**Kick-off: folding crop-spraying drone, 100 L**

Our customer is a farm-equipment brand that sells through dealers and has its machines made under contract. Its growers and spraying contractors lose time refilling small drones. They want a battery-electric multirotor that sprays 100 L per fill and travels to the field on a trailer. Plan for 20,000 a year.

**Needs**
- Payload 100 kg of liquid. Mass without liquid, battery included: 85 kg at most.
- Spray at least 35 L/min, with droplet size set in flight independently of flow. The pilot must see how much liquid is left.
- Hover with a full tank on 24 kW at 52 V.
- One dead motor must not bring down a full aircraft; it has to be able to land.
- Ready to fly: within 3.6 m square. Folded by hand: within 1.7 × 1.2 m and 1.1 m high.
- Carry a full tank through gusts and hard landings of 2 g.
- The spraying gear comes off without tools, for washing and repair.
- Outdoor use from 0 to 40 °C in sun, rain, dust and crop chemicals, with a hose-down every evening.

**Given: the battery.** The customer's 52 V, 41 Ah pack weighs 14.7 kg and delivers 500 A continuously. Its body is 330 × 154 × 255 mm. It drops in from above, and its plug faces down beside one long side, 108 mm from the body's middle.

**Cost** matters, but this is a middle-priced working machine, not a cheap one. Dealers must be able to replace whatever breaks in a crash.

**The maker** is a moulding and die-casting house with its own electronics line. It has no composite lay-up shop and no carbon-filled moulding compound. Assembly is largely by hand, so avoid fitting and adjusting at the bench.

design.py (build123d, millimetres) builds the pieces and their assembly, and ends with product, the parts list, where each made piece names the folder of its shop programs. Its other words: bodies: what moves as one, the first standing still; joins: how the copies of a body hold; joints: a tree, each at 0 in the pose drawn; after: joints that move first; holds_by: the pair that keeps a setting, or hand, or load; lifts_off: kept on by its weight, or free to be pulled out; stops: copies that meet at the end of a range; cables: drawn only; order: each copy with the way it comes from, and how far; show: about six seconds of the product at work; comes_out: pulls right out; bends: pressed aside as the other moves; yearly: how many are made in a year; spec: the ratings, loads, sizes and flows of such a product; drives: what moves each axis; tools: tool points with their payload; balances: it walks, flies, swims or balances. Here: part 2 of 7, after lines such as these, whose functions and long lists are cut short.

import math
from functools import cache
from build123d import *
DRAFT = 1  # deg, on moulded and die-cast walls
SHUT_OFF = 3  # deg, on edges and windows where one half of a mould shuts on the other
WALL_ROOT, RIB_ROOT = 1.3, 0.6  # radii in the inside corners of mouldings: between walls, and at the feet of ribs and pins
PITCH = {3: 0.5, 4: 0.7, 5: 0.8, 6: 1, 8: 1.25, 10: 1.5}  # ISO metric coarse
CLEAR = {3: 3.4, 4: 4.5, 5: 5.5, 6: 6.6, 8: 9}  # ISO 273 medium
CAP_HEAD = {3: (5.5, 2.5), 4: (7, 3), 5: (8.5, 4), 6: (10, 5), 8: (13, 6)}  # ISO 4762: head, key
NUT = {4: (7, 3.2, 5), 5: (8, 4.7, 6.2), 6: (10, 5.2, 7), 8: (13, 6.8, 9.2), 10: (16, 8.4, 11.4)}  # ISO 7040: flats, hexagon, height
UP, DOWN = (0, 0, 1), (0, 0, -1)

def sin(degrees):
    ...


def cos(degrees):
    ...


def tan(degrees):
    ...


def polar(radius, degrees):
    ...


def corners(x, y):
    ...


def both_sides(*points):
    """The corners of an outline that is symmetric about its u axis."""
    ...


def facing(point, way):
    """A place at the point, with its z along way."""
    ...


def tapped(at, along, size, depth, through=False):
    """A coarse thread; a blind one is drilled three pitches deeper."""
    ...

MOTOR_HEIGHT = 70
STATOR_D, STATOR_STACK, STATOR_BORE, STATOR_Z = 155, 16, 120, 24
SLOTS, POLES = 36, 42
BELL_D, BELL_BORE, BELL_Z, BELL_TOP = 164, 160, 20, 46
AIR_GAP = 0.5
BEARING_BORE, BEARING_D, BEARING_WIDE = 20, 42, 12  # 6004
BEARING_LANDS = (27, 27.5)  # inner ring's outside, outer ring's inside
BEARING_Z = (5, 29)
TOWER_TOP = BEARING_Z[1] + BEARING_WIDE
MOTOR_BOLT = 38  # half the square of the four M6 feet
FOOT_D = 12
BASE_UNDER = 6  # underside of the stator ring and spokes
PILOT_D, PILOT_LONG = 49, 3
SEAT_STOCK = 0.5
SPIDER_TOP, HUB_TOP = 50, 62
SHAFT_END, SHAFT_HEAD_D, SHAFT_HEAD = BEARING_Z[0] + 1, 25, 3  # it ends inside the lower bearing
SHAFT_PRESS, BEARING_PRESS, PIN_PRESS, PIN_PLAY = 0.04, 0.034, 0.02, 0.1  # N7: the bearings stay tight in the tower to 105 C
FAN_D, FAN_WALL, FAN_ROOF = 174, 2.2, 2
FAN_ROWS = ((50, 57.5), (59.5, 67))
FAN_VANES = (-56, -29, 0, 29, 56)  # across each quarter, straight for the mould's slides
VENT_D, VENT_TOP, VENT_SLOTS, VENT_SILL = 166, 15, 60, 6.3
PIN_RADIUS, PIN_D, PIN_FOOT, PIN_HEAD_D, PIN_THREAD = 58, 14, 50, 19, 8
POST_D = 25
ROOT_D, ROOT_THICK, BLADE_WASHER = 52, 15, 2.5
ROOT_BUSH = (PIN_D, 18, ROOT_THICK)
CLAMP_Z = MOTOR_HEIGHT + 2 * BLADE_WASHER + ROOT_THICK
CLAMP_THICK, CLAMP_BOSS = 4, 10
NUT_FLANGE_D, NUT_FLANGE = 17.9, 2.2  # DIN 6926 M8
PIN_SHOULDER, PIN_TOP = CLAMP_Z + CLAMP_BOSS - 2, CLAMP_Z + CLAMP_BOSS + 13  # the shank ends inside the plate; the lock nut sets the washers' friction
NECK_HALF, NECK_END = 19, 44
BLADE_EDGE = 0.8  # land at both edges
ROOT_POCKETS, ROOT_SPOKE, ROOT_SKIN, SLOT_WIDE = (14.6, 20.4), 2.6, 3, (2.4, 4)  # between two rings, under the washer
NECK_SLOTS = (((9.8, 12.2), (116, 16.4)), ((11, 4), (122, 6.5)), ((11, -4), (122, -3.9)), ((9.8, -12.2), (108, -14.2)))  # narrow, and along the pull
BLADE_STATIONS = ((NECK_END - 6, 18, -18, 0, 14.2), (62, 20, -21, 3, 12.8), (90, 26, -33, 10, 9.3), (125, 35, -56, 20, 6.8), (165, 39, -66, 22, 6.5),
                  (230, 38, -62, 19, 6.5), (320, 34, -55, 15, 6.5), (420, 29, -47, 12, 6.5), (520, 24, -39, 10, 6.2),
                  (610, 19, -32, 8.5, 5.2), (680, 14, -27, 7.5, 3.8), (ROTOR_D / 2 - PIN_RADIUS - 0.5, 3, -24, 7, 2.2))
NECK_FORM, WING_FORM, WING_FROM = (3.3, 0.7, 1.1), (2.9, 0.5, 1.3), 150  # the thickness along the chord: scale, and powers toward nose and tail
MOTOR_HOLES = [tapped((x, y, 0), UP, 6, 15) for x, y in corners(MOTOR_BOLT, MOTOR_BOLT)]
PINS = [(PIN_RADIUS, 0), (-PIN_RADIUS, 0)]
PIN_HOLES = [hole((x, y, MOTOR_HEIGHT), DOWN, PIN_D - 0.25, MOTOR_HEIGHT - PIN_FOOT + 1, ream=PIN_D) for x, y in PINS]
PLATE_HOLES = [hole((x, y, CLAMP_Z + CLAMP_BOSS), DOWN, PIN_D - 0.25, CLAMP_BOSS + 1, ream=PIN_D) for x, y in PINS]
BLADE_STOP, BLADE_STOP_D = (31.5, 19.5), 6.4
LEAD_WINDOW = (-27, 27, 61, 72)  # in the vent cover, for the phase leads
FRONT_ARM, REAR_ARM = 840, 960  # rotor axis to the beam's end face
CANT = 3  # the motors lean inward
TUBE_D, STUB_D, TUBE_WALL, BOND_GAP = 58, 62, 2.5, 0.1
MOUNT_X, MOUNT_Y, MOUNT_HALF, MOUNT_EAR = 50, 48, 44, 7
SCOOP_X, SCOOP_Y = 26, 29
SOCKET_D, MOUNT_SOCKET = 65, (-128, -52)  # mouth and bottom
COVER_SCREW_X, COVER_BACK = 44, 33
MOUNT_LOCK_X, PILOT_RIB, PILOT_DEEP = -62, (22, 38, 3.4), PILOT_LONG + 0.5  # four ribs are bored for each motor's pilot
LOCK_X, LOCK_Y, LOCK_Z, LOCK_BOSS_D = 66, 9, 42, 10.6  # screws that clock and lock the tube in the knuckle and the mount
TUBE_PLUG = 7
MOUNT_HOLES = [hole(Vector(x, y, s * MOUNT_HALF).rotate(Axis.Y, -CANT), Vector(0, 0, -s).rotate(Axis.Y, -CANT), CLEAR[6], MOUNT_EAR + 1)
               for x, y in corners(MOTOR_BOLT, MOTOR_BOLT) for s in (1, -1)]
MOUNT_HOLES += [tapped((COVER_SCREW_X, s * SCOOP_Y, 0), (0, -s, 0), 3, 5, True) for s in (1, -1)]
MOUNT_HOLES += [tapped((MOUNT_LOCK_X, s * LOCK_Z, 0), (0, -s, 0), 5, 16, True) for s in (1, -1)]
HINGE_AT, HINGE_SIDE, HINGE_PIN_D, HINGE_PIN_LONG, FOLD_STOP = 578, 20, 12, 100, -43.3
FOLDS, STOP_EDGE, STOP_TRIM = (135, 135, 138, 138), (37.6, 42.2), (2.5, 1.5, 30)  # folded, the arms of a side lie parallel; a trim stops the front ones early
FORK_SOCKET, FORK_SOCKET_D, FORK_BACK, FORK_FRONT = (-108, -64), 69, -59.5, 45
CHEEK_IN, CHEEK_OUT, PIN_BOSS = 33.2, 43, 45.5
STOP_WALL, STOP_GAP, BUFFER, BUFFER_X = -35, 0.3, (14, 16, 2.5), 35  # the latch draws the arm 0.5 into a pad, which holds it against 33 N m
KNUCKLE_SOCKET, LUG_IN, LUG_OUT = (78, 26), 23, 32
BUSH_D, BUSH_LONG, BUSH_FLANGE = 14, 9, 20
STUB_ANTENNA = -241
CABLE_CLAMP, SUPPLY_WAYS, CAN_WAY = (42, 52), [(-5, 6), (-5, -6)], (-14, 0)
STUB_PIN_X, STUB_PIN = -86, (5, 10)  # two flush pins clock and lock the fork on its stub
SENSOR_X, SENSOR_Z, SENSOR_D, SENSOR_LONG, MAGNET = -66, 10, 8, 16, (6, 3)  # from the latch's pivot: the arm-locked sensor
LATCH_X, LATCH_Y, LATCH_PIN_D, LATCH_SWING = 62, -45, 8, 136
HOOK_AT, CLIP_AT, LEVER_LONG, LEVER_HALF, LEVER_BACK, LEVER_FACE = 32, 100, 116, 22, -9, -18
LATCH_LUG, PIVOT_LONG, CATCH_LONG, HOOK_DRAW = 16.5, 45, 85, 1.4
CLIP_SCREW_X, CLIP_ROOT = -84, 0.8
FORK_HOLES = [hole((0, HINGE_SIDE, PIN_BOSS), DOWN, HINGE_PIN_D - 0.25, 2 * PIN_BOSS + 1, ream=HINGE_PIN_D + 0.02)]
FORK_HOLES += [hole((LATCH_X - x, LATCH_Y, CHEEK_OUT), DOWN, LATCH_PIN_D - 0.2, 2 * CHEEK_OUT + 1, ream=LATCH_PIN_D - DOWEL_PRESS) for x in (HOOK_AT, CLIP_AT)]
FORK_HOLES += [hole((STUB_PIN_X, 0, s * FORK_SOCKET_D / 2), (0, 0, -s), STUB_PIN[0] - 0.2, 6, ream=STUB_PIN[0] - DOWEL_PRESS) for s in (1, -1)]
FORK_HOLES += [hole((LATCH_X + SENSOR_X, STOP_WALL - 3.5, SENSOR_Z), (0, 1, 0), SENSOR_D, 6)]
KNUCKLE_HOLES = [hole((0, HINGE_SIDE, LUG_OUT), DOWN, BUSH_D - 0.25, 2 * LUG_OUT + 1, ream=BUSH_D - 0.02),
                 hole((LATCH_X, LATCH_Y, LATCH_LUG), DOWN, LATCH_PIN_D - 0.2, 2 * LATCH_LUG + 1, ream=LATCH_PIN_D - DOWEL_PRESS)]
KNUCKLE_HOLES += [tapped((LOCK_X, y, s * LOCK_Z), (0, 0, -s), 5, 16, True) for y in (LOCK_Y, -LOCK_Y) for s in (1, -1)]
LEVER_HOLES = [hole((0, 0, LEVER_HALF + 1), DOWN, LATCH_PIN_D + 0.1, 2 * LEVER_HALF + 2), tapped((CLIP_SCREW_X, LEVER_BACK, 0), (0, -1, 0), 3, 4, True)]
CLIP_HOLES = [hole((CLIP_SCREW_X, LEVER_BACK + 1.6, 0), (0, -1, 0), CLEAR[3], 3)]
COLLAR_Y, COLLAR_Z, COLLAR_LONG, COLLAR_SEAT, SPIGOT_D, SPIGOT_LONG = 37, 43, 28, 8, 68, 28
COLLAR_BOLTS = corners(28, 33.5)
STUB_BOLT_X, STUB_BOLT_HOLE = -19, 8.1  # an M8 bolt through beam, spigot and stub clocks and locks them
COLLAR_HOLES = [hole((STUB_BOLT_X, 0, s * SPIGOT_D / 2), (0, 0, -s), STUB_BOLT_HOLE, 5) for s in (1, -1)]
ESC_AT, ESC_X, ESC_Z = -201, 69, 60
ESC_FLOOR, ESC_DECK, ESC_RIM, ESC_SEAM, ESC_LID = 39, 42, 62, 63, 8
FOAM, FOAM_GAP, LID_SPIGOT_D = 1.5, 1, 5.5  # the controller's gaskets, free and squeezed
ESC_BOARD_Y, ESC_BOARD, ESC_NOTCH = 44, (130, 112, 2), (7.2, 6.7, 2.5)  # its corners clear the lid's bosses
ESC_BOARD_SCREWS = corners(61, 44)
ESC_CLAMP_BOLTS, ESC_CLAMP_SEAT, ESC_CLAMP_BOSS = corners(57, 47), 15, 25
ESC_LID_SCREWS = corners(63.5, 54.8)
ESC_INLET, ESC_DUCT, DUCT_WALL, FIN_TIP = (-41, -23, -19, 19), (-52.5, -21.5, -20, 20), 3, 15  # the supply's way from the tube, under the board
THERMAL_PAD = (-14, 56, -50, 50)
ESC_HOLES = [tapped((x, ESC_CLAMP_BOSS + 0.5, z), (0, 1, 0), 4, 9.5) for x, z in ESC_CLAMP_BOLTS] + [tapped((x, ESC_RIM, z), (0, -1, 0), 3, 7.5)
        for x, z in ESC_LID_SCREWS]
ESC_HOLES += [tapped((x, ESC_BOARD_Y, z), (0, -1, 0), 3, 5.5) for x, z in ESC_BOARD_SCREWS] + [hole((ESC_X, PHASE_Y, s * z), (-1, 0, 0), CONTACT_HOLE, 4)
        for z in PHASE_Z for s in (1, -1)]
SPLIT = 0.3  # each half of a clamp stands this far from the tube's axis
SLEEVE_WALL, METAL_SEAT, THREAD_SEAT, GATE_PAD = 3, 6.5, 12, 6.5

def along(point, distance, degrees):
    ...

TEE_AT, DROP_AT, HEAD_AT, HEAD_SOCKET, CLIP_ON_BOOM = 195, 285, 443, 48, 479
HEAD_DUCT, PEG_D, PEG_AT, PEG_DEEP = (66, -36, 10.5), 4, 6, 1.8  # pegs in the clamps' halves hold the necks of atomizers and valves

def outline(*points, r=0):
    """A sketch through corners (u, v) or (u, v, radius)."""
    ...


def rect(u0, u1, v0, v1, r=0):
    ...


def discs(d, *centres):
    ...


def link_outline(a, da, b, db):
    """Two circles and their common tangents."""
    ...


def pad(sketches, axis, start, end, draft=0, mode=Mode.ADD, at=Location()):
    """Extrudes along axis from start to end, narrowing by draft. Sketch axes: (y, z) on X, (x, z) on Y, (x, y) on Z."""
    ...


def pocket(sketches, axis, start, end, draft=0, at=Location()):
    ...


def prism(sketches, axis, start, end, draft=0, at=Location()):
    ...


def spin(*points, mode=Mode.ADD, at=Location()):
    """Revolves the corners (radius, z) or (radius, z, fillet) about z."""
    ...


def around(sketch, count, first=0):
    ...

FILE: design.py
def drill(holes):
    """Drilled, reamed and tapped holes, with the drill's point."""
    tools = []
    for h in holes:
        r, wide = h["d"] / 2, h.get("tap", h.get("ream", h["d"])) / 2
        full = h.get("tap_depth", h["depth"])
        mouth = [(h["countersink"] / 2, -0.5), (h["countersink"] / 2, 0), (wide, h["countersink"] / 2 - wide)] if "countersink" in h else [(wide, -0.5)]
        points = [(0, -0.5), *mouth, (wide, full), (r, full), (r, h["depth"]), (0, h["depth"] + r / tan(59))]
        tools.append(spin(*dict.fromkeys(points), mode=Mode.PRIVATE, at=facing(h["at"], h["along"])))
    add(tools, mode=Mode.SUBTRACT)


def inside_corners(part):
    """The edges at which two faces meet in a notch of 30 degrees or more."""
    first, found = {}, ShapeList()
    for face in part.faces():
        for edge in face.edges():
            normal = face.normal_at(edge @ 0.5)
            if normal.cross(first.setdefault(edge, normal)).dot(edge % 0.5) < -sin(30):
                found.append(edge)
    return found


def faceted(planes, inset=0, radius=0):
    """The convex body inside planes (point, outward normal), each moved in by inset, with rounded edges."""
    solid = Solid.make_box(3000, 3000, 3000, Plane((-1500, -1500, -1500)))
    for point, normal in planes:
        normal = Vector(normal).normalized()
        solid = solid.split(Plane(Vector(point) - normal * (inset + radius), z_dir=normal), Keep.BOTTOM)
    return solid.offset_3d([], radius, kind=Kind.ARC) if radius else solid


def left_and_right(planes):
    return [*planes, *(((-p[0], *p[1:]), (-n[0], *n[1:])) for p, n in planes if n[0])]


def bent_tube(points, d, wall, radius):
    """Sweeps a tube along corners in the xy plane."""
    with BuildLine() as path:
        FilletPolyline(*points, radius=radius)
    way = Vector(points[1]) - Vector(points[0])
    with BuildSketch(Plane(Vector(points[0]), z_dir=way)) as section:
        Circle(d / 2)
        Circle(d / 2 - wall, mode=Mode.SUBTRACT)
    return sweep(section.sketch, path.wire(), mode=Mode.PRIVATE)


def half_round(a, b, d, draft=1.5):
    """A round bar from a to b in the xy plane, its ends drafted toward +z."""
    at, long = Pos(a) * Rot(0, 0, math.degrees(math.atan2(b[1] - a[1], b[0] - a[0]))), math.dist(a, b)
    return prism(discs(d), "X", -1, long + 1, at=at) & prism(rect(0, long, -d, d), "Z", -1, d, draft, at=at)


def lofted(stations, inset):
    """Ellipses (x, y, heading, half size in the xy plane, half size along z) across a path."""
    return loft([Plane((x, y, 0), x_dir=UP, z_dir=(*polar(1, heading), 0)).location * Face(Wire([Edge.make_ellipse(wide - inset, high - inset)]))
                 for x, y, heading, high, wide in stations], mode=Mode.PRIVATE)


def clamp_hollow(clamp, hole_d, seat):
    """All that the core forms in one half of a split clamp: tube seats, rooms and screw holes."""
    hollow = [half_round(*bore) for bore in clamp["bores"]]
    rooms = [lofted(clamp["room"], 2.6)] if "room" in clamp else []
    if "duct" in clamp:
        end, low, half = clamp["duct"]
        duct = prism(outline((2.6, low + 2.6), (end + 4, low + 2.6), (end + 4, -18.5), (56, -18.5), (52, -15), (HEAD_SOCKET, -13.3), (HEAD_SOCKET, -8),
                             (2.6, -8)), "Z", 0, half - 2.8, SHUT_OFF).solid()
        rooms.append(duct.fillet(WALL_ROOT, duct.edges().filter_by_position(Axis.Z, 1, half).sort_by_distance((2.6, low, half))[:3]))
    hollow += [room - prism(discs(10.6, *clamp["bolts"]), "Z", 30, -30, DRAFT) for room in rooms]
    return hollow + list(prism(discs(hole_d + 0.2, *clamp["bolts"]), "Z", 0, seat + 0.5, DRAFT).solids())


def clamp_half(clamp, hole_d, seat, more=(), wells=True):
    """The half on +z: sleeves, webs and screw bosses, each screw in its well."""
    boss = max(hole_d + 5.5, 9.5)
    with BuildPart() as half:
        add([half_round(a, b, d + 2 * SLEEVE_WALL) for a, b, d in clamp["sleeves"]] + list(more))
        if "shell" in clamp:
            add(lofted(clamp["shell"], 0))
        if "blend" in clamp:
            split(bisect_by=Plane.XY)
            fillet(inside_corners(half.part), clamp["blend"])
        if "duct" in clamp:
            end, low, high = clamp["duct"]
            pad(rect(0, end, low, -4), "Z", 0, high, 1.5)
        if "gate" in clamp:
            crown = half.part.bounding_box().max.Z
            pad(discs(GATE_PAD, clamp["gate"]), "Z", crown - 2, crown + 0.2, 10)  # a flat for the gate
        for web in clamp.get("webs", ()):
            pad(outline(*web), "Z", 0, 3.3, 3)
        pad(discs(boss, *clamp["bolts"]), "Z", 0, seat, 2)
        for window in clamp.get("windows", ()):
            pocket(outline(*window, r=2.5), "Z", 4, 0, 3)
        if wells:
            pocket(discs(boss - 1.1, *clamp["bolts"]), "Z", seat + 25, seat, DRAFT)
        for hollow in clamp_hollow(clamp, hole_d, seat):
            add(hollow, mode=Mode.SUBTRACT)
        for (foot, heading), d in clamp.get("pegs", ()):
            pad(discs(PEG_D - 0.1, along(foot, PEG_AT, heading)), "Z", d / 2 + 1, d / 2 - PEG_DEEP, DRAFT)
        split(bisect_by=Plane.XY.offset(SPLIT))
    return half.part


def other_hand(part):
    with BuildPart() as twin:
        add(mirror(part, Plane.XZ, mode=Mode.PRIVATE))
    return twin.part


# Standard parts
@cache
def make_cap_screw(size, length):
    """ISO 4762."""
    head, key = CAP_HEAD[size]
    lead = 0.6 * PITCH[size]
    with BuildPart() as screw:
        spin((0, -length), (size / 2 - lead, -length), (size / 2, lead - length), (size / 2, 0), (head / 2, 0), (head / 2, 0.9 * size),
             (head / 2 - 0.1 * size, size), (0, size))
        pocket(outline(*(polar(key / 2 / cos(30), a) for a in range(0, 360, 60))), "Z", size, 0.45 * size)
    return screw.part


@cache
def make_button_screw(size, length):
    """ISO 7380."""
    lead = 0.6 * PITCH[size]
    with BuildPart() as screw:
        spin((0, -length), (size / 2 - lead, -length), (size / 2, lead - length), (size / 2, 0), (0.95 * size, 0), (0.95 * size, 0.08 * size),
             (0.8 * size, 0.3 * size, 0.6 * size), (0.39 * size, 0.55 * size), (0, 0.55 * size))
        pocket(outline(*(polar(0.36 * size, a) for a in range(0, 360, 60))), "Z", 0.55 * size, 0.2 * size)
    return screw.part


@cache
def make_tapping_screw(size, length):
    """Pan head, for plastics."""
    head, high = 1.9 * size, 0.83 * size
    with BuildPart() as screw:
        spin((0, -length), (0.1 * size, -length), (size / 2, 0.8 * size - length), (size / 2, 0), (head / 2, 0), (head / 2, 0.58 * high), (0.33 * head, high),
             (0, high))
        pocket(outline(*(polar(0.36 * size, a) for a in range(0, 360, 60))), "Z", high, 0.35 * high)
    return screw.part


@cache
def make_lock_nut(size):
    """ISO 10511."""
    flats, hexagon, high = NUT[size]
    with BuildPart() as nut:
        pad(outline(*(polar(flats / 2 / cos(30), a) for a in range(0, 360, 60))), "Z", 0, hexagon)
        spin((0, hexagon), (0.47 * flats, hexagon), (0.4 * flats, high), (0, high))
        pocket(discs(size), "Z", 0, high)
    return nut.part


def make_insert(size, outside, length):
    with BuildPart() as insert:
        spin((size / 2, 0), (outside / 2, 0), (outside / 2, -length), (size / 2, -length))
    return insert.part


@cache
def make_ring(bore, outside, length):
    """A washer, sleeve, tube or bearing ring, standing on z = 0."""
    with BuildPart() as ring:
        spin((bore / 2, 0), (outside / 2, 0), (outside / 2, length), (bore / 2, length))
    return ring.part


def make_o_ring(bore, cord):
    """ISO 3601."""
    with BuildPart() as ring:
        Torus((bore + cord) / 2, cord / 2)
    return ring.part


# Motors and rotors
def motor_base_casting():
    seat, tower, parting = STATOR_BORE / 2, PILOT_D / 2, STATOR_Z - 1
    ledge = BEARING_Z[0] + BEARING_WIDE + SEAT_STOCK
    with BuildPart() as base:
        spin((seat - 2.5, parting), (seat - 2.2, BASE_UNDER), (seat - 0.3, BASE_UNDER), (seat, parting - 2), (seat + 2.1, parting - 2),
             (seat + 2.1, STATOR_Z + SEAT_STOCK),
             (seat + 0.7, STATOR_Z + SEAT_STOCK), (seat + 0.4, TOWER_TOP - 1), (seat - 2.2, TOWER_TOP - 1))
        spin((20.3, ledge), (20.6, -PILOT_LONG), (tower + 0.3, -PILOT_LONG), (tower + 0.7, parting), (tower - 0.6, TOWER_TOP), (20.6, TOWER_TOP),
             (20.3, BEARING_Z[1] - SEAT_STOCK), (18.3, BEARING_Z[1] - SEAT_STOCK), (18.1, parting), (18.3, ledge))
        spokes = around(rect(tower - 2, seat - 1, -1.8, 1.8), 4, 45) + around(rect(tower - 2, seat - 1, -1.2, 1.2), 4)
        pad(spokes, "Z", parting, BASE_UNDER, DRAFT)
        pad(spokes, "Z", parting, 28, DRAFT)
        feet = corners(MOTOR_BOLT, MOTOR_BOLT)
        pad(discs(FOOT_D, *feet), "Z", parting, -SEAT_STOCK, DRAFT)
        pad(rect(seat, seat + 2.1, -9.5, 9.5), "Z", parting - 2, STATOR_Z + SEAT_STOCK)  # gate land
        for foot in feet:
            spin((0, -1), (2.4, -1), (2.1, parting), (2.3, 30), (0, 30), mode=Mode.SUBTRACT, at=Pos(foot))
    return base.part


def make_motor_base():
    """Carries the stator outside and both bearings inside."""
    bore, seat = (BEARING_D - BEARING_PRESS) / 2, STATOR_BORE / 2 - 0.03
    with BuildPart() as base:
        add(motor_base_casting())
        spin((PILOT_D / 2 - 0.55, -PILOT_LONG), (PILOT_D / 2 - 0.05, 0.5 - PILOT_LONG), (PILOT_D / 2 - 0.05, 0), (70, 0), (70, -PILOT_LONG), mode=Mode.SUBTRACT)
        spin((0, -PILOT_LONG), (bore + 0.5, -PILOT_LONG), (bore, 0.5 - PILOT_LONG), (bore, BEARING_Z[0] + BEARING_WIDE), (0, BEARING_Z[0] + BEARING_WIDE),
             mode=Mode.SUBTRACT)
        spin((0, TOWER_TOP), (bore + 0.5, TOWER_TOP), (bore, TOWER_TOP - 0.5), (bore, BEARING_Z[1]), (0, BEARING_Z[1]), mode=Mode.SUBTRACT)
        spin((seat - 0.5, TOWER_TOP - 1), (seat, TOWER_TOP - 1.5), (seat, STATOR_Z), (70, STATOR_Z), (70, TOWER_TOP - 1), mode=Mode.SUBTRACT)
        drill(MOTOR_HOLES)
    return base.part


def make_stator_core():
    root, tip = STATOR_BORE / 2 + 3.5, STATOR_D / 2 - 1.2
    with BuildPart() as core:
        spin((STATOR_BORE / 2, STATOR_Z), (STATOR_D / 2, STATOR_Z), (STATOR_D / 2, STATOR_Z + STATOR_STACK), (STATOR_BORE / 2, STATOR_Z + STATOR_STACK))
        spin((root, STATOR_Z), (tip, STATOR_Z), (tip, STATOR_Z + STATOR_STACK), (root, STATOR_Z + STATOR_STACK), mode=Mode.SUBTRACT)
        pad(around(rect(root - 1, tip + 0.5, -2.5, 2.5), SLOTS), "Z", STATOR_Z, STATOR_Z + STATOR_STACK)
    return core.part


def make_stator_winding():
    """One coil round each tooth, joined by the ring of phase wires."""
    root, tip, low = STATOR_BORE / 2 + 3.6, STATOR_D / 2 - 1.6, STATOR_Z - 6
    with BuildPart() as coil:
        pad(outline((-2.6, low), (2.6, low), (5.3, low + 3), (5.3, STATOR_Z + STATOR_STACK), (2.6, STATOR_Z + STATOR_STACK + 2.5),
                    (-2.6, STATOR_Z + STATOR_STACK + 2.5), (-5.3, STATOR_Z + STATOR_STACK), (-5.3, low + 3)), "X", root, tip)
        pocket(rect(-2.5, 2.5, STATOR_Z, STATOR_Z + STATOR_STACK), "X", root, tip)
    with BuildPart() as winding:
        spin((root + 2, low - 2.5), (tip - 1, low - 2.5), (tip - 1, low + 0.5), (root + 2, low + 0.5))
        with PolarLocations(0, SLOTS):
            add(coil.part)
    return winding.part


def make_magnet_ring():
    with BuildPart() as ring:
        spin((BELL_BORE / 2, BELL_Z), (BELL_D / 2, BELL_Z), (BELL_D / 2, BELL_TOP), (BELL_BORE / 2, BELL_TOP))
        pad(around(rect(STATOR_D / 2 + AIR_GAP, BELL_BORE / 2 + 0.3, -4.5, 4.5), POLES), "Z", STATOR_Z, STATOR_Z + STATOR_STACK)
    return ring.part


def rotor_hub_casting():
    rim, deck = BELL_D / 2, BELL_TOP + SEAT_STOCK
    with BuildPart() as hub:
        spin((rim - 9, deck), (rim - 5, deck), (rim - 4.8, BELL_TOP - 3), (rim - 1.6, BELL_TOP - 3), (rim - 1.4, BELL_TOP - SEAT_STOCK),
             (rim, BELL_TOP - SEAT_STOCK), (rim, SPIDER_TOP), (rim - 8.8, SPIDER_TOP))
        spin((9.2, deck), (9.4, TOWER_TOP), (BEARING_LANDS[0] / 2, TOWER_TOP), (BEARING_LANDS[0] / 2 + 0.1, TOWER_TOP + 2), (15.5, TOWER_TOP + 2),
             (15.8, deck), (15, HUB_TOP), (10.6, HUB_TOP), (9.6, HUB_TOP - 1.5))
        pad(around(rect(13, rim - 6, -5, 5), 2, 60) + around(rect(13, rim - 6, -5, 5), 2, 120) + around(rect(13, rim - 6, -15, 15), 2), "Z", deck, SPIDER_TOP,
            3)
        pad(around(outline((14, -2), (rim - 4, -1.3), (rim - 4, 1.3), (14, 2)), 2, 60)
            + around(outline((14, -2), (rim - 4, -1.3), (rim - 4, 1.3), (14, 2)), 2, 120), "Z", SPIDER_TOP, 57, 2)
        pad([rib for y in (6, -6) for rib in around(rect(11.5, PIN_RADIUS - 8.5, y - 2.2, y + 2.2), 2)], "Z", SPIDER_TOP, HUB_TOP - 0.5, DRAFT)
        pad(discs(POST_D, *PINS), "Z", SPIDER_TOP, MOTOR_HEIGHT, DRAFT)
        pad(discs(POST_D, *PINS), "Z", SPIDER_TOP, deck)
        pad(rect(rim - 2, rim, -8.5, 8.5), "Z", BELL_TOP - SEAT_STOCK, SPIDER_TOP)  # gate land
        pocket(discs(PIN_HEAD_D + 1, *PINS), "Z", deck, PIN_FOOT, 3)
        pocket(discs(PIN_D - 0.8, *PINS), "Z", MOTOR_HEIGHT, PIN_FOOT, DRAFT)
    return hub.part


def make_rotor_hub():
    """The bell's spider, with two posts for the blade pins."""
    spigot, bore = BELL_BORE / 2 - 0.03, BEARING_BORE / 2
    with BuildPart() as hub:
        add(rotor_hub_casting())
        spin((spigot - 0.5, BELL_TOP - 3), (spigot, BELL_TOP - 2.5), (spigot, BELL_TOP), (90, BELL_TOP), (90, BELL_TOP - 3), mode=Mode.SUBTRACT)
        spin((0, TOWER_TOP), (bore + 0.5, TOWER_TOP), (bore, TOWER_TOP + 0.5), (bore, HUB_TOP), (0, HUB_TOP), mode=Mode.SUBTRACT)
        drill(PIN_HOLES)
    return hub.part


def make_motor_shaft():
    """Pressed into the hub, a push fit in the bearings."""
    journal, seat = BEARING_BORE / 2 - 0.005, (BEARING_BORE + SHAFT_PRESS) / 2
    with BuildPart() as shaft:
        spin((0, SHAFT_END), (journal - 0.5, SHAFT_END), (journal, SHAFT_END + 0.5),
             (journal, TOWER_TOP), (seat, TOWER_TOP + 0.5), (seat, HUB_TOP), (SHAFT_HEAD_D / 2, HUB_TOP), (SHAFT_HEAD_D / 2, HUB_TOP + SHAFT_HEAD),
             (0, HUB_TOP + SHAFT_HEAD))
        drill([tapped((0, 0, SHAFT_END), UP, 6, 14)])
    return shaft.part


def fan_slots(turn):
    rows = [rect(a + 0.9, b - 0.9, low - 0.1, high + 0.1) for a, b in zip(FAN_VANES, FAN_VANES[1:]) for low, high in FAN_ROWS]
    return prism(rows, "X", FAN_D / 2 + 1, 63, 0.6, at=Rot(0, 0, turn))


def make_fan_ring():
    """Centrifugal fan on the bell: two rows of slots under a closed roof."""
    r, under = FAN_D / 2, MOTOR_HEIGHT - FAN_ROOF
    with BuildPart() as fan:
        spin((0, MOTOR_HEIGHT), (r - 0.4, MOTOR_HEIGHT, 1), (r, BELL_TOP + 0.5), (r - FAN_WALL, BELL_TOP + 0.5), (r - FAN_WALL - 0.4, under, FAN_ROOF / 2),
             (0, under))
        pad(around(rect(73, r - 1.5, -0.8, 0.8), 4) + around(rect(45, r - 1.5, -0.8, 0.8), 4, 45), "Z", under, SPIDER_TOP, 0.6)
        fillet(inside_corners(fan.part).filter_by(lambda edge: edge.length > 5), RIB_ROOT)
        pocket(discs(POST_D - 0.2, *PINS), "Z", under - 1, MOTOR_HEIGHT)
        add([fan_slots(turn) for turn in range(0, 360, 90)], mode=Mode.SUBTRACT)
    return fan.part


def make_vent_cover():
    """Perforated dish under the stator, held between the mount and the base; each slot ends in a flat sill and a flat lintel."""
    r = VENT_D / 2
    slot = outline((r - 5.3, 0), (r + 1, 0), (r + 1, VENT_TOP - 2), (r - 1.6, VENT_TOP - 2), (r - 1.6, VENT_TOP + 1), (r - 7, VENT_TOP + 1),
                   (r - 7, VENT_SILL), (r - 5.3, VENT_SILL))
    with BuildPart() as cover:
        spin((PILOT_D / 2 + 1, 0), (58, 0), (r - 5, 4, 2), (r - 0.8, VENT_TOP - 2), (r, VENT_TOP - 2), (r, VENT_TOP), (r - 2, VENT_TOP), (r - 6.3, 5.6, 1),
             (58, 1.8), (PILOT_D / 2 + 1, 1.8))
        pad(around(rect(44, 50, -1, 1), 4), "Z", 1, BASE_UNDER - 0.1, 2)
        add(around(prism(slot, "Y", -1.9, 1.9), VENT_SLOTS, 3), mode=Mode.SUBTRACT)
        pocket([discs(FOOT_D - 0.4, *corners(MOTOR_BOLT, MOTOR_BOLT)), rect(*LEAD_WINDOW, 3)], "Z", -1, 8)
    return cover.part


def make_blade_pin():
    """Pressed into the hub's post; above it a running fit in the blade and the plate."""
    seat, r, thread, neck = (PIN_D + PIN_PRESS) / 2, (PIN_D - PIN_PLAY) / 2, PIN_THREAD / 2, (PIN_THREAD - 0.65 * PITCH[PIN_THREAD]) / 2
    with BuildPart() as pin:
        spin((0, PIN_FOOT - 3), (PIN_HEAD_D / 2, PIN_FOOT - 3, 0.5), (PIN_HEAD_D / 2, PIN_FOOT), (seat, PIN_FOOT), (seat, MOTOR_HEIGHT - 0.5),
             (r, MOTOR_HEIGHT), (r, PIN_SHOULDER - 0.6), (r - 0.6, PIN_SHOULDER), (neck, PIN_SHOULDER), (neck, PIN_SHOULDER + 1.2),
             (thread, PIN_SHOULDER + 1.6), (thread, PIN_TOP - 0.8), (thread - 0.8, PIN_TOP), (0, PIN_TOP))
    return pin.part


def make_blade_nut():
    """DIN 6926: a lock nut whose flange spans the plate's hole."""
    with BuildPart() as nut:
        spin((PIN_THREAD / 2, 0), (NUT_FLANGE_D / 2, 0), (NUT_FLANGE_D / 2, 1.2), (NUT[PIN_THREAD][0] / 2, NUT_FLANGE), (PIN_THREAD / 2, NUT_FLANGE))
        add(Pos(0, 0, NUT_FLANGE) * make_lock_nut(PIN_THREAD))
    return nut.part


def clamp_plate_casting():
    """Ties both pins together against the blades' pull; its four legs stop the blades."""
    top = CLAMP_Z + CLAMP_THICK
    with BuildPart() as plate:
        pad(link_outline(PINS[0], 46, PINS[1], 46), "Z", CLAMP_Z, top, 2)
        pad(discs(POST_D, *PINS), "Z", top, CLAMP_Z + CLAMP_BOSS, 10)
        pad(rect(-PIN_RADIUS + 16, PIN_RADIUS - 16, -12, 12, 5), "Z", top, top + 1.5, 20)
        pad([link_outline((x, y), BLADE_STOP_D, (x / 2, y), 4) for x, y in corners(*BLADE_STOP)], "Z", CLAMP_Z, CLAMP_Z - 11, 2)
        pocket(rect(-34, 34, -8, 8, 4), "Z", CLAMP_Z, CLAMP_Z + 2, 10)
        pocket(discs(PIN_D - 0.8, *PINS), "Z", CLAMP_Z, CLAMP_Z + CLAMP_BOSS, DRAFT)
    return plate.part


def make_clamp_plate():
    with BuildPart() as plate:
        add(clamp_plate_casting())
        drill(PLATE_HOLES)
    return plate.part


def blade_section(x, lead, trail, pitch, thick):
    """A nose-heavy aerofoil with a nearly flat underside, 6 to 10 % thick against flutter; the neck is a little fuller below, so that the pull runs through its middle."""
    peak, nose, tail = WING_FORM if x > WING_FROM else NECK_FORM
    chord, upper_share, land = lead - trail, min(0.9, max(0.4, 2.1 - 0.18 * thick)), BLADE_EDGE + 0.7 * max(thick - 6, 0)
    curves = []
    for side, share in ((1, upper_share), (-1, 1 - upper_share)):
        points = []
        for s in (0, 0.04, 0.13, 0.3, 0.5, 0.75, 1):
            y = lead - s * chord
            off = land / 2 + (thick - land) * share * peak * s ** nose * (1 - s) ** tail
            points.append((x, y, y * tan(pitch) + side * off))
        curves.append(Edge.make_spline(points, parameters=[0, 0.06, 0.16, 0.32, 0.52, 0.76, 1]))
    upper, lower = curves
    return Face(Wire([upper, Edge.make_line(upper @ 1, lower @ 1), lower, Edge.make_line(lower @ 0, upper @ 0)]))


@cache
def blade_blank():
    with BuildPart() as blade:
        loft([blade_section(*station) for station in BLADE_STATIONS])
        for side in (1, -1):
            pad([discs(ROOT_D), rect(0, NECK_END, -NECK_HALF, NECK_HALF, 3)], "Z", 0, side * ROOT_THICK / 2, DRAFT)
    return blade.part


def blade_cores(more=0):
    """They rise from below to the skin, and keep the root's walls under 6.5 so that it moulds without voids."""
    (inner, outer), spoke, neck = ROOT_POCKETS, ROOT_SPOKE / 2 - more, NECK_SLOTS[0][0][1]
    narrow, wide = (width + 2 * more for width in SLOT_WIDE)
    with BuildSketch() as pockets:
        Circle(outer + more)
        Circle(inner - more, mode=Mode.SUBTRACT)
        add([*around(rect(0, ROOT_D, -spoke, spoke), 8, 22.5)[2:6], rect(0, ROOT_D, -neck, neck)], mode=Mode.SUBTRACT)
    fins = prism([pockets.sketch, *(link_outline(start, narrow, end, wide) for start, end in NECK_SLOTS)], "Z", -12, 12, 0.55).solids()
    return [solid for fin in fins for solid in (fin & blade_blank().moved(Pos(0, 0, more - ROOT_SKIN))).solids()]


@cache
def make_blade_ccw():
    """Turns counter-clockwise seen from above; the origin is the middle of the root, which is moulded over a bush."""
    cores = blade_cores()
    with BuildPart() as blade:
        add(blade_blank())
        add(cores, mode=Mode.SUBTRACT)
        pocket(discs(ROOT_BUSH[1]), "Z", -ROOT_THICK, ROOT_THICK)
    return blade.part


def make_blade_cw():
    with BuildPart() as blade:
        add(mirror(make_blade_ccw(), Plane.XZ, mode=Mode.PRIVATE))
    return blade.part


# Arms
def cast_bore(d, mouth, bottom):
    """The cored bore of a socket along x, with stock for boring."""
    return prism(discs(d - 0.6), "X", mouth, bottom + math.copysign(0.4, mouth - bottom), 0.6)


def socket_bore(d, mouth, bottom):
    """Leaves the bond line round a tube; it has a lead-in."""
    r, way = d / 2 + BOND_GAP, math.copysign(1, bottom - mouth)
    spin((0, mouth), (r + 0.8, mouth), (r, mouth + way * 0.8), (r, bottom), (0, bottom), mode=Mode.SUBTRACT, at=Rot(0, 90, 0))


def mount_side_cores(side):
    """Corner scoops, which reach the motor screws, and the socket's windows."""
    high = MOUNT_HALF - MOUNT_EAR + 0.55
    scoops = [rect(*sorted((s * (SCOOP_X - 0.5), s * 56)), -high, high, 4) for s in (1, -1)]
    windows = [rect(-94, -66, *sorted((s * 3, s * 22)), 4) for s in (1, -1)]
    return [prism(scoops, "Y", side * 90, side * SCOOP_Y, 0.6, at=Rot(0, -CANT, 0)), prism(windows, "Y", side * 90, side * 12, 0.6)]


def mount_socket_core():
    return cast_bore(TUBE_D, *MOUNT_SOCKET) + prism(discs(42), "X", MOUNT_SOCKET[1] - 1, 1 - MOUNT_X, 2)


def motor_mount_casting():
    room = outline(*both_sides((MOUNT_X - 3.5, SCOOP_Y - 4.2), (SCOOP_X - 3.5, SCOOP_Y - 4.2), (SCOOP_X - 3.5, MOUNT_Y - 3.2), (3.5 - SCOOP_X, MOUNT_Y - 3.2),
                               (3.5 - SCOOP_X, SCOOP_Y - 4.2), (3.5 - MOUNT_X, SCOOP_Y - 4.2)), r=3)
    with BuildPart() as mount:
        for side in (1, -1):
            pad(rect(-MOUNT_X, MOUNT_X, -MOUNT_Y, MOUNT_Y, 8), "Z", 0, side * 50, 0.6)
            pocket(room, "Z", side * 50, 0, 0.6)
            pad(around(rect(*PILOT_RIB[:2], -PILOT_RIB[2] / 2, PILOT_RIB[2] / 2), 4, 45), "Z", 0, side * 50, 0.6)
        pad(rect(-70, 70, -70, 70), "Z", -MOUNT_HALF, MOUNT_HALF, mode=Mode.INTERSECT, at=Rot(0, -CANT, 0))
        add([core for side in (1, -1) for core in mount_side_cores(side)[:1]], mode=Mode.SUBTRACT)
        pad(discs(SOCKET_D), "X", MOUNT_SOCKET[0], 2.5 - MOUNT_X)
        for side in (1, -1):
            pad(discs(LOCK_BOSS_D, (MOUNT_LOCK_X, 0)), "Y", side * 30, side * LOCK_Z)
        add([mount_socket_core(), *(mount_side_cores(side)[1] for side in (1, -1))], mode=Mode.SUBTRACT)
    return mount.part


def make_motor_mount():
    with BuildPart() as mount:
        add(motor_mount_casting())
        socket_bore(TUBE_D, *MOUNT_SOCKET)
        for side in (1, -1):
            pocket(discs(PILOT_D), "Z", side * (MOUNT_HALF + 1), side * (MOUNT_HALF - PILOT_DEEP), at=Rot(0, -CANT, 0))
        drill(MOUNT_HOLES)
    return mount.part

def cover_screw_wells(side):
    return [prism(discs(7.4, (COVER_SCREW_X, 0)), "Y", side * 90, side * (SCOOP_Y + 3), 0.6),
            prism(discs(CLEAR[3], (COVER_SCREW_X, 0)), "Y", side * 40, side * (SCOOP_Y - 1))]


def make_mount_cover():
    """Closes the arm's end and hides the outer motor screws."""
    face, back = MOUNT_X + 2.5, COVER_BACK
    with BuildPart() as cover:
        pad(outline(*both_sides((MOUNT_Y + 0.5, 20), (MOUNT_Y - 9, 31), (9 - MOUNT_Y, 31), (-MOUNT_Y - 0.5, 20))), "X", back, face, DRAFT)
        pocket(rect(2 - MOUNT_Y, MOUNT_Y - 2, -40, 40), "X", back, MOUNT_X + 0.1, DRAFT)
        pad([rect(*sorted((s * (SCOOP_Y + 0.05), s * (MOUNT_Y - 1))), -5.5, 5.5) for s in (1, -1)], "X", MOUNT_X + 1, COVER_SCREW_X - 5.5, 0.6)
        pad(outline(*both_sides((27, 17), (0, 29.5), (-27, 17)), r=3), "X", face, face + 1.2, 30)
        add([well for side in (1, -1) for well in cover_screw_wells(side)], mode=Mode.SUBTRACT)
    return cover.part


def make_arm_tube():
    """Roll-wrapped carbon with a glass ply under the sockets, slotted for the controller's supply and drilled for the locking screws."""
    start = KNUCKLE_SOCKET[1] - HINGE_AT
    with BuildPart() as tube:
        pad(discs(TUBE_D), "X", start, MOUNT_SOCKET[1])
        pocket(discs(TUBE_D - 2 * TUBE_WALL), "X", start, MOUNT_SOCKET[1])
        pocket(discs(5.3, (LOCK_X - HINGE_AT, LOCK_Y), (LOCK_X - HINGE_AT, -LOCK_Y)), "Z", -TUBE_D, TUBE_D)
        pocket(discs(5.3, (MOUNT_LOCK_X, 0)), "Y", -TUBE_D, TUBE_D)
        pocket(rect(ESC_AT + ESC_DUCT[0] + 1.5, ESC_AT + ESC_INLET[1], -17, 17, 8), "Y", 0, TUBE_D)
    return tube.part


def make_cable_clamp():
    """A soft cup, slit to be laid round the leads."""
    (rim, face), bore, (y, z) = CABLE_CLAMP, TUBE_D - 2 * TUBE_WALL, SUPPLY_WAYS[0]
    with BuildPart() as cup:
        pad(discs(bore + 1), "X", rim, face, DRAFT)
        pocket(discs(bore - 5), "X", rim, face - 3, DRAFT)
        pocket([discs(8.8, *SUPPLY_WAYS), discs(2.9, CAN_WAY), rect(y - 0.5, y + 0.5, -z, z)], "X", face - 3, face)
        pocket(rect(-bore, y, -0.4, 0.4), "X", rim, face, -0.55)
    return cup.part


def make_tube_plug():
    """Seals the arm tube, and so the controller, from the motors."""
    r = TUBE_D / 2 - TUBE_WALL + 0.4
    with BuildPart() as plug:
        spin((0, -TUBE_PLUG), (r - 1, -TUBE_PLUG), (r, 1.5 - TUBE_PLUG), (r, 0), (r - 3, 0), (r - 3, 2 - TUBE_PLUG), (0, 2 - TUBE_PLUG))
    return plug.part


def make_stub(arm):
    """Roll-wrapped carbon with a glass ply under the sockets, drilled for the beam's bolt and the fork's pins."""
    end = HINGE_AT - arm
    with BuildPart() as stub:
        pad(discs(STUB_D), "X", end - SPIGOT_LONG, FORK_SOCKET[1])
        pocket(discs(STUB_D - 2 * TUBE_WALL - 1), "X", end - SPIGOT_LONG, FORK_SOCKET[1])
        pocket([discs(STUB_BOLT_HOLE, (end + STUB_BOLT_X, 0)), discs(STUB_PIN[0], (STUB_PIN_X, 0))], "Z", -STUB_D, STUB_D)
        if arm == REAR_ARM:
            pocket(discs(4, (STUB_ANTENNA, 0)), "Z", -STUB_D, STUB_D)
    return stub.part


def fork_core():
    """The room between the cheeks, on both sides of the stop wall, and the cable way."""
    high = CHEEK_IN + 90 * tan(0.6)
    rooms = [prism([rect(STOP_WALL, 39, -high, high, 2.2), rect(-75, STOP_WALL - 2, -high - 1.2, high + 1.2, 2.2)], "X", 90, FORK_BACK, 0.6),
             prism(rect(20, 75, -high, high, 3), "X", 90, FOLD_STOP, 0.6)]
    return [*rooms, prism(discs(50), "X", FORK_BACK + 1, FORK_SOCKET[1] - 1)]


def hinge_fork_casting():
    back = FORK_SOCKET[1]
    plan = outline((back, -38, 3), (-46, -54, 6), (FORK_FRONT - 8, -54, 4), (FORK_FRONT, -44, 2), (FORK_FRONT, -5, 8), (14, 48, 22), (-38, 42.5, 8),
                   (back, 41, 3))
    pockets = [outline((-60, -36), (-60, 7), (-9.5, 14.5), (-55, -39), r=2), outline((-60, 11), (-60, 37), (-11.5, 40.5), (-11.5, 18), r=2),
               outline((-49, -42), (-45, -44), (-41, -38), (-2, -39), (-2, 8.5), (-7.5, 10), r=1.5),
               outline((2, -39), (2, 8.5), (8, 10), (41, -28), (41, -38), r=2), outline((11.5, 12), (11.5, 38), (17, 35), (38, -1), (38, -18), r=1.5),
               outline((-8.5, 30), (0, 31.5), (8.5, 30), (8.5, 40), (-8.5, 41), r=1.5)]
    with BuildPart() as fork:
        for side in (1, -1):
            pad(plan, "Z", 0, side * CHEEK_OUT, 0.6)
            pocket(pockets, "Z", side * CHEEK_OUT, side * (CHEEK_OUT - 5.5), 5)
            pad(discs(21, (0, HINGE_SIDE)), "Z", side * CHEEK_OUT, side * PIN_BOSS, 10)
            for y in (24, -24):
                gusset = outline((FORK_SOCKET[0] + 3, 0), (FORK_SOCKET[0] + 3, side * 25), (back + 1, side * (CHEEK_OUT - 0.5)), (back + 1, 0))
                add(prism(rect(FORK_SOCKET[0], back + 3, y - 2.4, y + 2.4), "Z", 0, side * CHEEK_OUT, DRAFT) & prism(gusset, "Y", -40, 40))
        pad(rect(back + 0.6, back + 4, -15, 15), "Z", CHEEK_OUT - 1, PIN_BOSS, 2)  # gate land
        pad(discs(FORK_SOCKET_D), "X", FORK_SOCKET[0], back + 1)
        add([*fork_core(), cast_bore(STUB_D, *FORK_SOCKET)], mode=Mode.SUBTRACT)
        pocket([discs(HINGE_PIN_D - 1.5, (0, HINGE_SIDE))], "Z", -PIN_BOSS, PIN_BOSS)
    return fork.part


def make_hinge_fork():
    with BuildPart() as fork:
        add(hinge_fork_casting())
        socket_bore(STUB_D, *FORK_SOCKET)
        drill(FORK_HOLES)
    return fork.part


def knuckle_cores():
    """The gap between the hinge lugs with the cable way, and the gap between the latch lugs."""
    high = LUG_IN + 0.7
    return [prism(rect(-50, 50, -high, high), "X", -60, KNUCKLE_SOCKET[1] - 6, 0.6),
            prism(discs(44), "X", 0, KNUCKLE_SOCKET[1] + 1)], prism(rect(40, 85, -10, 10), "Y", -100, -32, 0.6)


def hinge_knuckle_casting():
    mouth, bottom = KNUCKLE_SOCKET
    lugs = outline((bottom, -31), (bottom - 7, -31, 3), (-22, 14, 15), (-6, 39, 15), (bottom, 31.5))
    latch = outline((FORK_FRONT + STOP_GAP, -26), (FORK_FRONT + STOP_GAP, -40, 2), (LATCH_X - 4, LATCH_Y - 7.5, 6), (LATCH_X + 8, LATCH_Y - 7.5, 7),
                    (mouth - 3, -26))
    with BuildPart() as knuckle:
        for side in (1, -1):
            pad(lugs, "Z", 0, side * LUG_OUT, 0.6)
            pad(latch, "Z", 0, side * LATCH_LUG, 0.6)
            pad(discs(LOCK_BOSS_D, (LOCK_X, LOCK_Y), (LOCK_X, -LOCK_Y)), "Z", side * 26, side * LOCK_Z, DRAFT)
        between, beside = knuckle_cores()
        add(beside, mode=Mode.SUBTRACT)
        spin((0, bottom - 2), (SOCKET_D / 2 - 4, bottom - 2), (SOCKET_D / 2, bottom - 0.5), (SOCKET_D / 2, mouth), (0, mouth), at=Rot(0, 90, 0))
        add([*between, cast_bore(TUBE_D, mouth, bottom)], mode=Mode.SUBTRACT)
        for side in (1, -1):
            pocket(discs(BUSH_D - 1, (0, HINGE_SIDE)), "Z", side * LUG_OUT, side * (LUG_IN - 1), 2)
    return knuckle.part


def make_hinge_knuckle():
    with BuildPart() as knuckle:
        add(hinge_knuckle_casting())
        socket_bore(TUBE_D, *KNUCKLE_SOCKET)
        drill(KNUCKLE_HOLES)
    return knuckle.part


def make_hinge_bush():
    """Flanged composite bush 12 x 14 x 9; the flange lies on z = 0."""
    with BuildPart() as bush:
        spin((HINGE_PIN_D / 2 + 0.02, 1), (BUSH_FLANGE / 2, 1), (BUSH_FLANGE / 2, 0), (BUSH_D / 2, 0), (BUSH_D / 2, 1 - BUSH_LONG),
             (HINGE_PIN_D / 2 + 0.02, 1 - BUSH_LONG))
    return bush.part


def make_buffer():
    """A self-adhesive pad; it hangs below z = 0."""
    long, wide, thick = BUFFER
    with BuildPart() as buffer:
        pad(rect(-long / 2, long / 2, -wide / 2, wide / 2, 2), "Z", 0, -thick)
    return buffer.part


def make_stop_trim():
    """Pushed onto the edge that the folded knuckle meets."""
    (inner, outer), (nose, leg, long) = STOP_EDGE, STOP_TRIM
    with BuildPart() as trim:
        pad(rect(FOLD_STOP - 8, FOLD_STOP + nose, inner - leg, outer + leg, 1), "Z", -long / 2, long / 2)
        pocket(outline((FOLD_STOP, inner), (FOLD_STOP, outer), (FOLD_STOP - 9, outer - 0.8), (FOLD_STOP - 9, inner + 0.2)), "Z", -long, long)
    return trim.part


def make_lock_sensor():
    """A Hall switch."""
    r = SENSOR_D / 2 - 0.05
    with BuildPart() as sensor:
        spin((0, 10 - SENSOR_LONG), (r, 10 - SENSOR_LONG), (r, 0), (r + 1.5, 0), (r + 1.5, 2), (r, 2), (r, 10, 0.5), (0, 10))
    return sensor.part


def make_magnet():
    d, thick = MAGNET
    with BuildPart() as magnet:
        pad(discs(d), "Z", 0, thick)
        chamfer(magnet.edges().filter_by(GeomType.CIRCLE), 0.15)
    return magnet.part


def make_shoulder_screw(d, length, size, thread):
    """ISO 7379."""
    with BuildPart() as screw:
        spin((0, -length - thread), (size / 2, -length - thread), (size / 2, -length), (d / 2 - 0.02, -length), (d / 2 - 0.02, 0), (0.75 * d, 0),
             (0.75 * d, 0.55 * d), (0.68 * d, 0.62 * d), (0, 0.62 * d))
        pocket(outline(*(polar(d / 4 / cos(30), a) for a in range(0, 360, 60))), "Z", 0.62 * d, 0.25 * d)
    return screw.part


@cache
def make_dowel(d, length):
    """ISO 2338, or hardened ISO 8734."""
    with BuildPart() as pin:
        spin((0, 0), (0.4 * d, 0), (d / 2, 0.1 * d), (d / 2, length - 0.1 * d), (0.4 * d, length), (0, length))
    return pin.part


def lever_room():
    """It keeps the raised back thin."""
    floor = LEVER_FACE + 3.5
    return prism(outline((-HOOK_AT - 29, LEVER_BACK + 1), (-HOOK_AT - 12, floor), (8 - HOOK_AT, floor), (-14, LEVER_BACK + 1)), "Z", -30, 30) & prism(
        rect(-LEVER_LONG, 0, 0.2 - LATCH_LUG, LATCH_LUG - 0.2), "Y", LEVER_BACK + 1, LEVER_FACE, 2)


def latch_lever_casting():
    """Swings about the origin; both walls hook behind the catch pin, and their ramps draw it in by HOOK_DRAW. The back is raised behind the hooks."""
    pin, back = LATCH_PIN_D / 2, LEVER_BACK - 3
    walls = outline((8, back, 5), (8, 7, 6), (-10, 7, 5), (pin + 9 - HOOK_AT, 4.5), (pin + 2 - HOOK_AT, -pin - 0.03, 4),
                    (-pin - HOOK_AT - 0.03, -pin - 0.03, pin - 0.1), (-pin - HOOK_AT - 0.04, 1.5), (-pin - HOOK_AT - HOOK_DRAW, 6.8, 0.6),
                    (-HOOK_AT - 22, 6.8, 8), (-HOOK_AT - 40, -pin - 1, 8), (-LEVER_LONG + 1, -pin - 1, 2), (-LEVER_LONG, back))
    raised = outline((CLIP_SCREW_X + 10, back), (-HOOK_AT - 15, LEVER_FACE, 20), (11 - HOOK_AT, LEVER_FACE, 10), (-8, back))
    with BuildPart() as lever:
        pad(walls, "Z", -LEVER_HALF - 1, LEVER_HALF + 1)
        pad(rect(-LEVER_LONG - 5, 15, -LEVER_HALF, LEVER_HALF), "Y", back, 10, DRAFT, Mode.INTERSECT)
        add(prism(raised, "Z", -30, 30) & prism(rect(-LEVER_LONG, 0, -LEVER_HALF, LEVER_HALF), "Y", back, LEVER_FACE - 1, 5))
        pocket(rect(-LEVER_LONG - 5, 15, -LATCH_LUG - 0.6, LATCH_LUG + 0.6), "Y", 10, LEVER_BACK, DRAFT)
        add(lever_room(), mode=Mode.SUBTRACT)
        pocket(rect(-5, 15, -LATCH_LUG - 0.2, LATCH_LUG + 0.2), "Y", LEVER_BACK - 4, LEVER_BACK + 1)
        pocket(discs(MAGNET[0] + 0.2, (SENSOR_X, SENSOR_Z)), "Y", LEVER_BACK, LEVER_BACK - MAGNET[1] / 2, DRAFT)
    return lever.part


def make_latch_lever():
    with BuildPart() as lever:
        add(latch_lever_casting())
        drill(LEVER_HOLES)
    return lever.part


def safety_clip_moulding():
    """Two spring jaws snap round a post, and keep the lever shut."""
    base, post = LEVER_BACK, -CLIP_AT
    jaw = [(5.6, base + 1.6, CLIP_ROOT), (5.6, 0.2), (5.0, 3, CLIP_ROOT), (6.6, 6), (5.4, 6.6), (3.5, 3.1), (3.8, 0), (4.05, base + 1.6, CLIP_ROOT)]
    points = [(CLIP_SCREW_X + 7, base), (CLIP_SCREW_X + 7, base + 1.6), *((post + u, *v) for u, *v in jaw), *((post - u, *v) for u, *v in reversed(jaw)),
              (-LEVER_LONG - 1, base + 1.6, CLIP_ROOT), (-LEVER_LONG - 9, base + 7), (-LEVER_LONG - 10, base + 5.8), (-LEVER_LONG - 1.5, base)]
    with BuildPart() as clip:
        for side in (1, -1):
            loft([Pos(0, 0, side * z) * (offset(outline(*points), -z * tan(0.6), kind=Kind.INTERSECTION, mode=Mode.PRIVATE) if z else outline(*points))
                  for z in (0, 14)], ruled=True)
    return clip.part


def make_safety_clip():
    with BuildPart() as clip:
        add(safety_clip_moulding())
        drill(CLIP_HOLES)
    return clip.part


def stub_collar_casting():
    """Its flange lies on the beam's end face at x = 0."""
    with BuildPart() as collar:
        for end, draft in ((-0.4, DRAFT), (COLLAR_SEAT + 1, DRAFT)):
            pad(rect(-COLLAR_Y, COLLAR_Y, -COLLAR_Z, COLLAR_Z, 6), "X", 2, end, draft)
        spin((0, COLLAR_SEAT), (COLLAR_Y - 1, COLLAR_SEAT), (STUB_D / 2 + 2.5, COLLAR_LONG), (0, COLLAR_LONG), at=Rot(0, 90, 0))
        pad(discs(SPIGOT_D + 1.2), "X", -0.4, -SPIGOT_LONG, 0.6)
        pocket(discs(12, *COLLAR_BOLTS), "X", COLLAR_LONG, COLLAR_SEAT, DRAFT)
        pocket(discs(CLEAR[6], *COLLAR_BOLTS), "X", 2, -1, -DRAFT)
        pocket(discs(CLEAR[6], *COLLAR_BOLTS), "X", 2, COLLAR_SEAT, -DRAFT)
        r = STUB_D / 2
        spin((0, -SPIGOT_LONG), (r - 0.25, -SPIGOT_LONG), (r - 0.9, COLLAR_LONG - 2), (r + 1.2, COLLAR_LONG), (0, COLLAR_LONG), mode=Mode.SUBTRACT,
             at=Rot(0, 90, 0))
    return collar.part


def make_stub_collar():
    r = SPIGOT_D / 2 - 0.03
    with BuildPart() as collar:
        add(stub_collar_casting())
        socket_bore(STUB_D, -SPIGOT_LONG, COLLAR_LONG - 0.6)
        spin((r - 0.8, -SPIGOT_LONG), (r, 0.8 - SPIGOT_LONG), (r, 0), (60, 0), (60, -SPIGOT_LONG), mode=Mode.SUBTRACT, at=Rot(0, 90, 0))
        drill(COLLAR_HOLES)
    return collar.part


def grown(sides, by):
    return [v + s * by for v, s in zip(sides, (-1, 1, -1, 1))]


def lid_bosses():
    return [rect(*sorted((x - math.copysign(5, x), x + math.copysign(4, x))), *sorted((z - math.copysign(4.8, z), z + math.copysign(3.7, z))), 2.5)
            for x, z in ESC_LID_SCREWS]


def controller_case_casting():
    """Finned toward the tube, where the downwash passes through the clamp; a duct meets the tube's slot."""
    with BuildPart() as case:
        pad(rect(-ESC_X, ESC_X, -ESC_Z, ESC_Z, 7), "Y", ESC_RIM, ESC_FLOOR, DRAFT)
        pocket(rect(2.2 - ESC_X, ESC_X - 2.2, 2.2 - ESC_Z, ESC_Z - 2.2, 5), "Y", ESC_RIM, ESC_DECK, DRAFT)
        pad(lid_bosses(), "Y", ESC_DECK, ESC_RIM, DRAFT)
        pad(rect(*grown(THERMAL_PAD, 1.6), 1.5), "Y", ESC_DECK, ESC_DECK + 1.2, 3)
        pocket(rect(*grown(THERMAL_PAD, 0.1)), "Y", ESC_BOARD_Y, ESC_DECK, 2.5)
        pad(discs(7.5, *ESC_BOARD_SCREWS), "Y", ESC_DECK, ESC_BOARD_Y, 3)
        pad(discs(7, *ESC_BOARD_SCREWS), "Y", ESC_FLOOR, ESC_FLOOR - 4.5, 3)
        pad([rect(*grown(ESC_DUCT, DUCT_WALL), 4), *(rect(x - 1.2, x + 1.2, -40, 40) for x in range(-13, 47, 7))], "Y", ESC_FLOOR, FIN_TIP, DRAFT)
        pocket(rect(*ESC_DUCT, 2), "Y", FIN_TIP, ESC_FLOOR, DRAFT)
        pocket(discs(TUBE_D + 2 * FOAM_GAP), "X", -ESC_X, ESC_X)
        pad([rect(x - 2.2, x + 2.2, -27, 27) for x in (-62, 54)], "Y", ESC_FLOOR, FIN_TIP, DRAFT)
        pocket(discs(TUBE_D), "X", -ESC_X, ESC_X)
        pad(discs(9, *ESC_CLAMP_BOLTS), "Y", ESC_FLOOR, ESC_CLAMP_BOSS + 0.5, DRAFT)
        for mouth in (ESC_FLOOR, ESC_DECK):  # each half of the die forms half of the inlet
            pocket(rect(*ESC_INLET, 6), "Y", mouth, (ESC_FLOOR + ESC_DECK) / 2, 3)
    return case.part


def make_controller_case():
    with BuildPart() as case:
        add(controller_case_casting())
        drill(ESC_HOLES)
    return case.part


def make_controller_lid():
    with BuildPart() as lid:
        pad(rect(-ESC_X, ESC_X, -ESC_Z, ESC_Z, 7), "Y", ESC_SEAM, ESC_SEAM + 3, 2)
        pad(discs(LID_SPIGOT_D, *ESC_LID_SCREWS), "Y", ESC_SEAM, ESC_RIM)
        pad(outline(*both_sides((ESC_X - 2, 43), (ESC_X - 17, ESC_Z - 2), (17 - ESC_X, ESC_Z - 2), (2 - ESC_X, 43)), r=5), "Y", ESC_SEAM + 3,
            ESC_SEAM + ESC_LID, 30)
        pocket(outline(*both_sides((ESC_X - 3, 42), (ESC_X - 18, ESC_Z - 3), (18 - ESC_X, ESC_Z - 3), (3 - ESC_X, 42)), r=5), "Y", ESC_SEAM,
               ESC_SEAM + ESC_LID - 2, 30)
        fillet(inside_corners(lid.part).filter_by_position(Axis.Y, ESC_SEAM + 1, ESC_SEAM + ESC_LID), WALL_ROOT)
        pocket(discs(CLEAR[3], *ESC_LID_SCREWS), "Y", ESC_RIM, ESC_SEAM + 4)
    return lid.part


def make_controller_gasket():
    """Lies on the case's rim and round each screw; the lid's spigots limit its squeeze."""
    with BuildPart() as gasket:
        pad(rect(-ESC_X, ESC_X, -ESC_Z, ESC_Z, 7), "Y", ESC_RIM, ESC_RIM + FOAM)
        pocket(rect(3 - ESC_X, ESC_X - 3, 3 - ESC_Z, ESC_Z - 3, 4), "Y", ESC_RIM, ESC_RIM + FOAM)
        pad(lid_bosses(), "Y", ESC_RIM, ESC_RIM + FOAM)
        pocket(discs(LID_SPIGOT_D + 0.2, *ESC_LID_SCREWS), "Y", ESC_RIM, ESC_RIM + FOAM)
    return gasket.part


def make_duct_gasket():
    """Stuck on the tube round its slot."""
    with BuildPart() as gasket:
        pad(rect(*grown(ESC_DUCT, DUCT_WALL + 1), 4), "Y", 0, ESC_FLOOR)
        pocket(rect(*grown(ESC_DUCT, -1), 2), "Y", 0, ESC_FLOOR)
        pad(discs(TUBE_D + 2 * FOAM), "X", -ESC_X, ESC_X, mode=Mode.INTERSECT)
        pocket(discs(TUBE_D), "X", -ESC_X, ESC_X)
    return gasket.part


def clamp_section(r, reach):
    """Round the tube's far side, then flaring out to the case's edges."""
    touch, lean = 36, 36
    end = (ESC_FLOOR - 1 + reach, r * cos(touch) + (ESC_FLOOR - 1 + reach + r * sin(touch)) * tan(lean))
    with BuildSketch() as section:
        with BuildLine():
            ThreePointArc((-r * sin(touch), r * cos(touch)), (-r, 0), (-r * sin(touch), -r * cos(touch)))
            Polyline((-r * sin(touch), -r * cos(touch)), (end[0], -end[1]), end, (-r * sin(touch), r * cos(touch)))
        make_face()
    return section.sketch
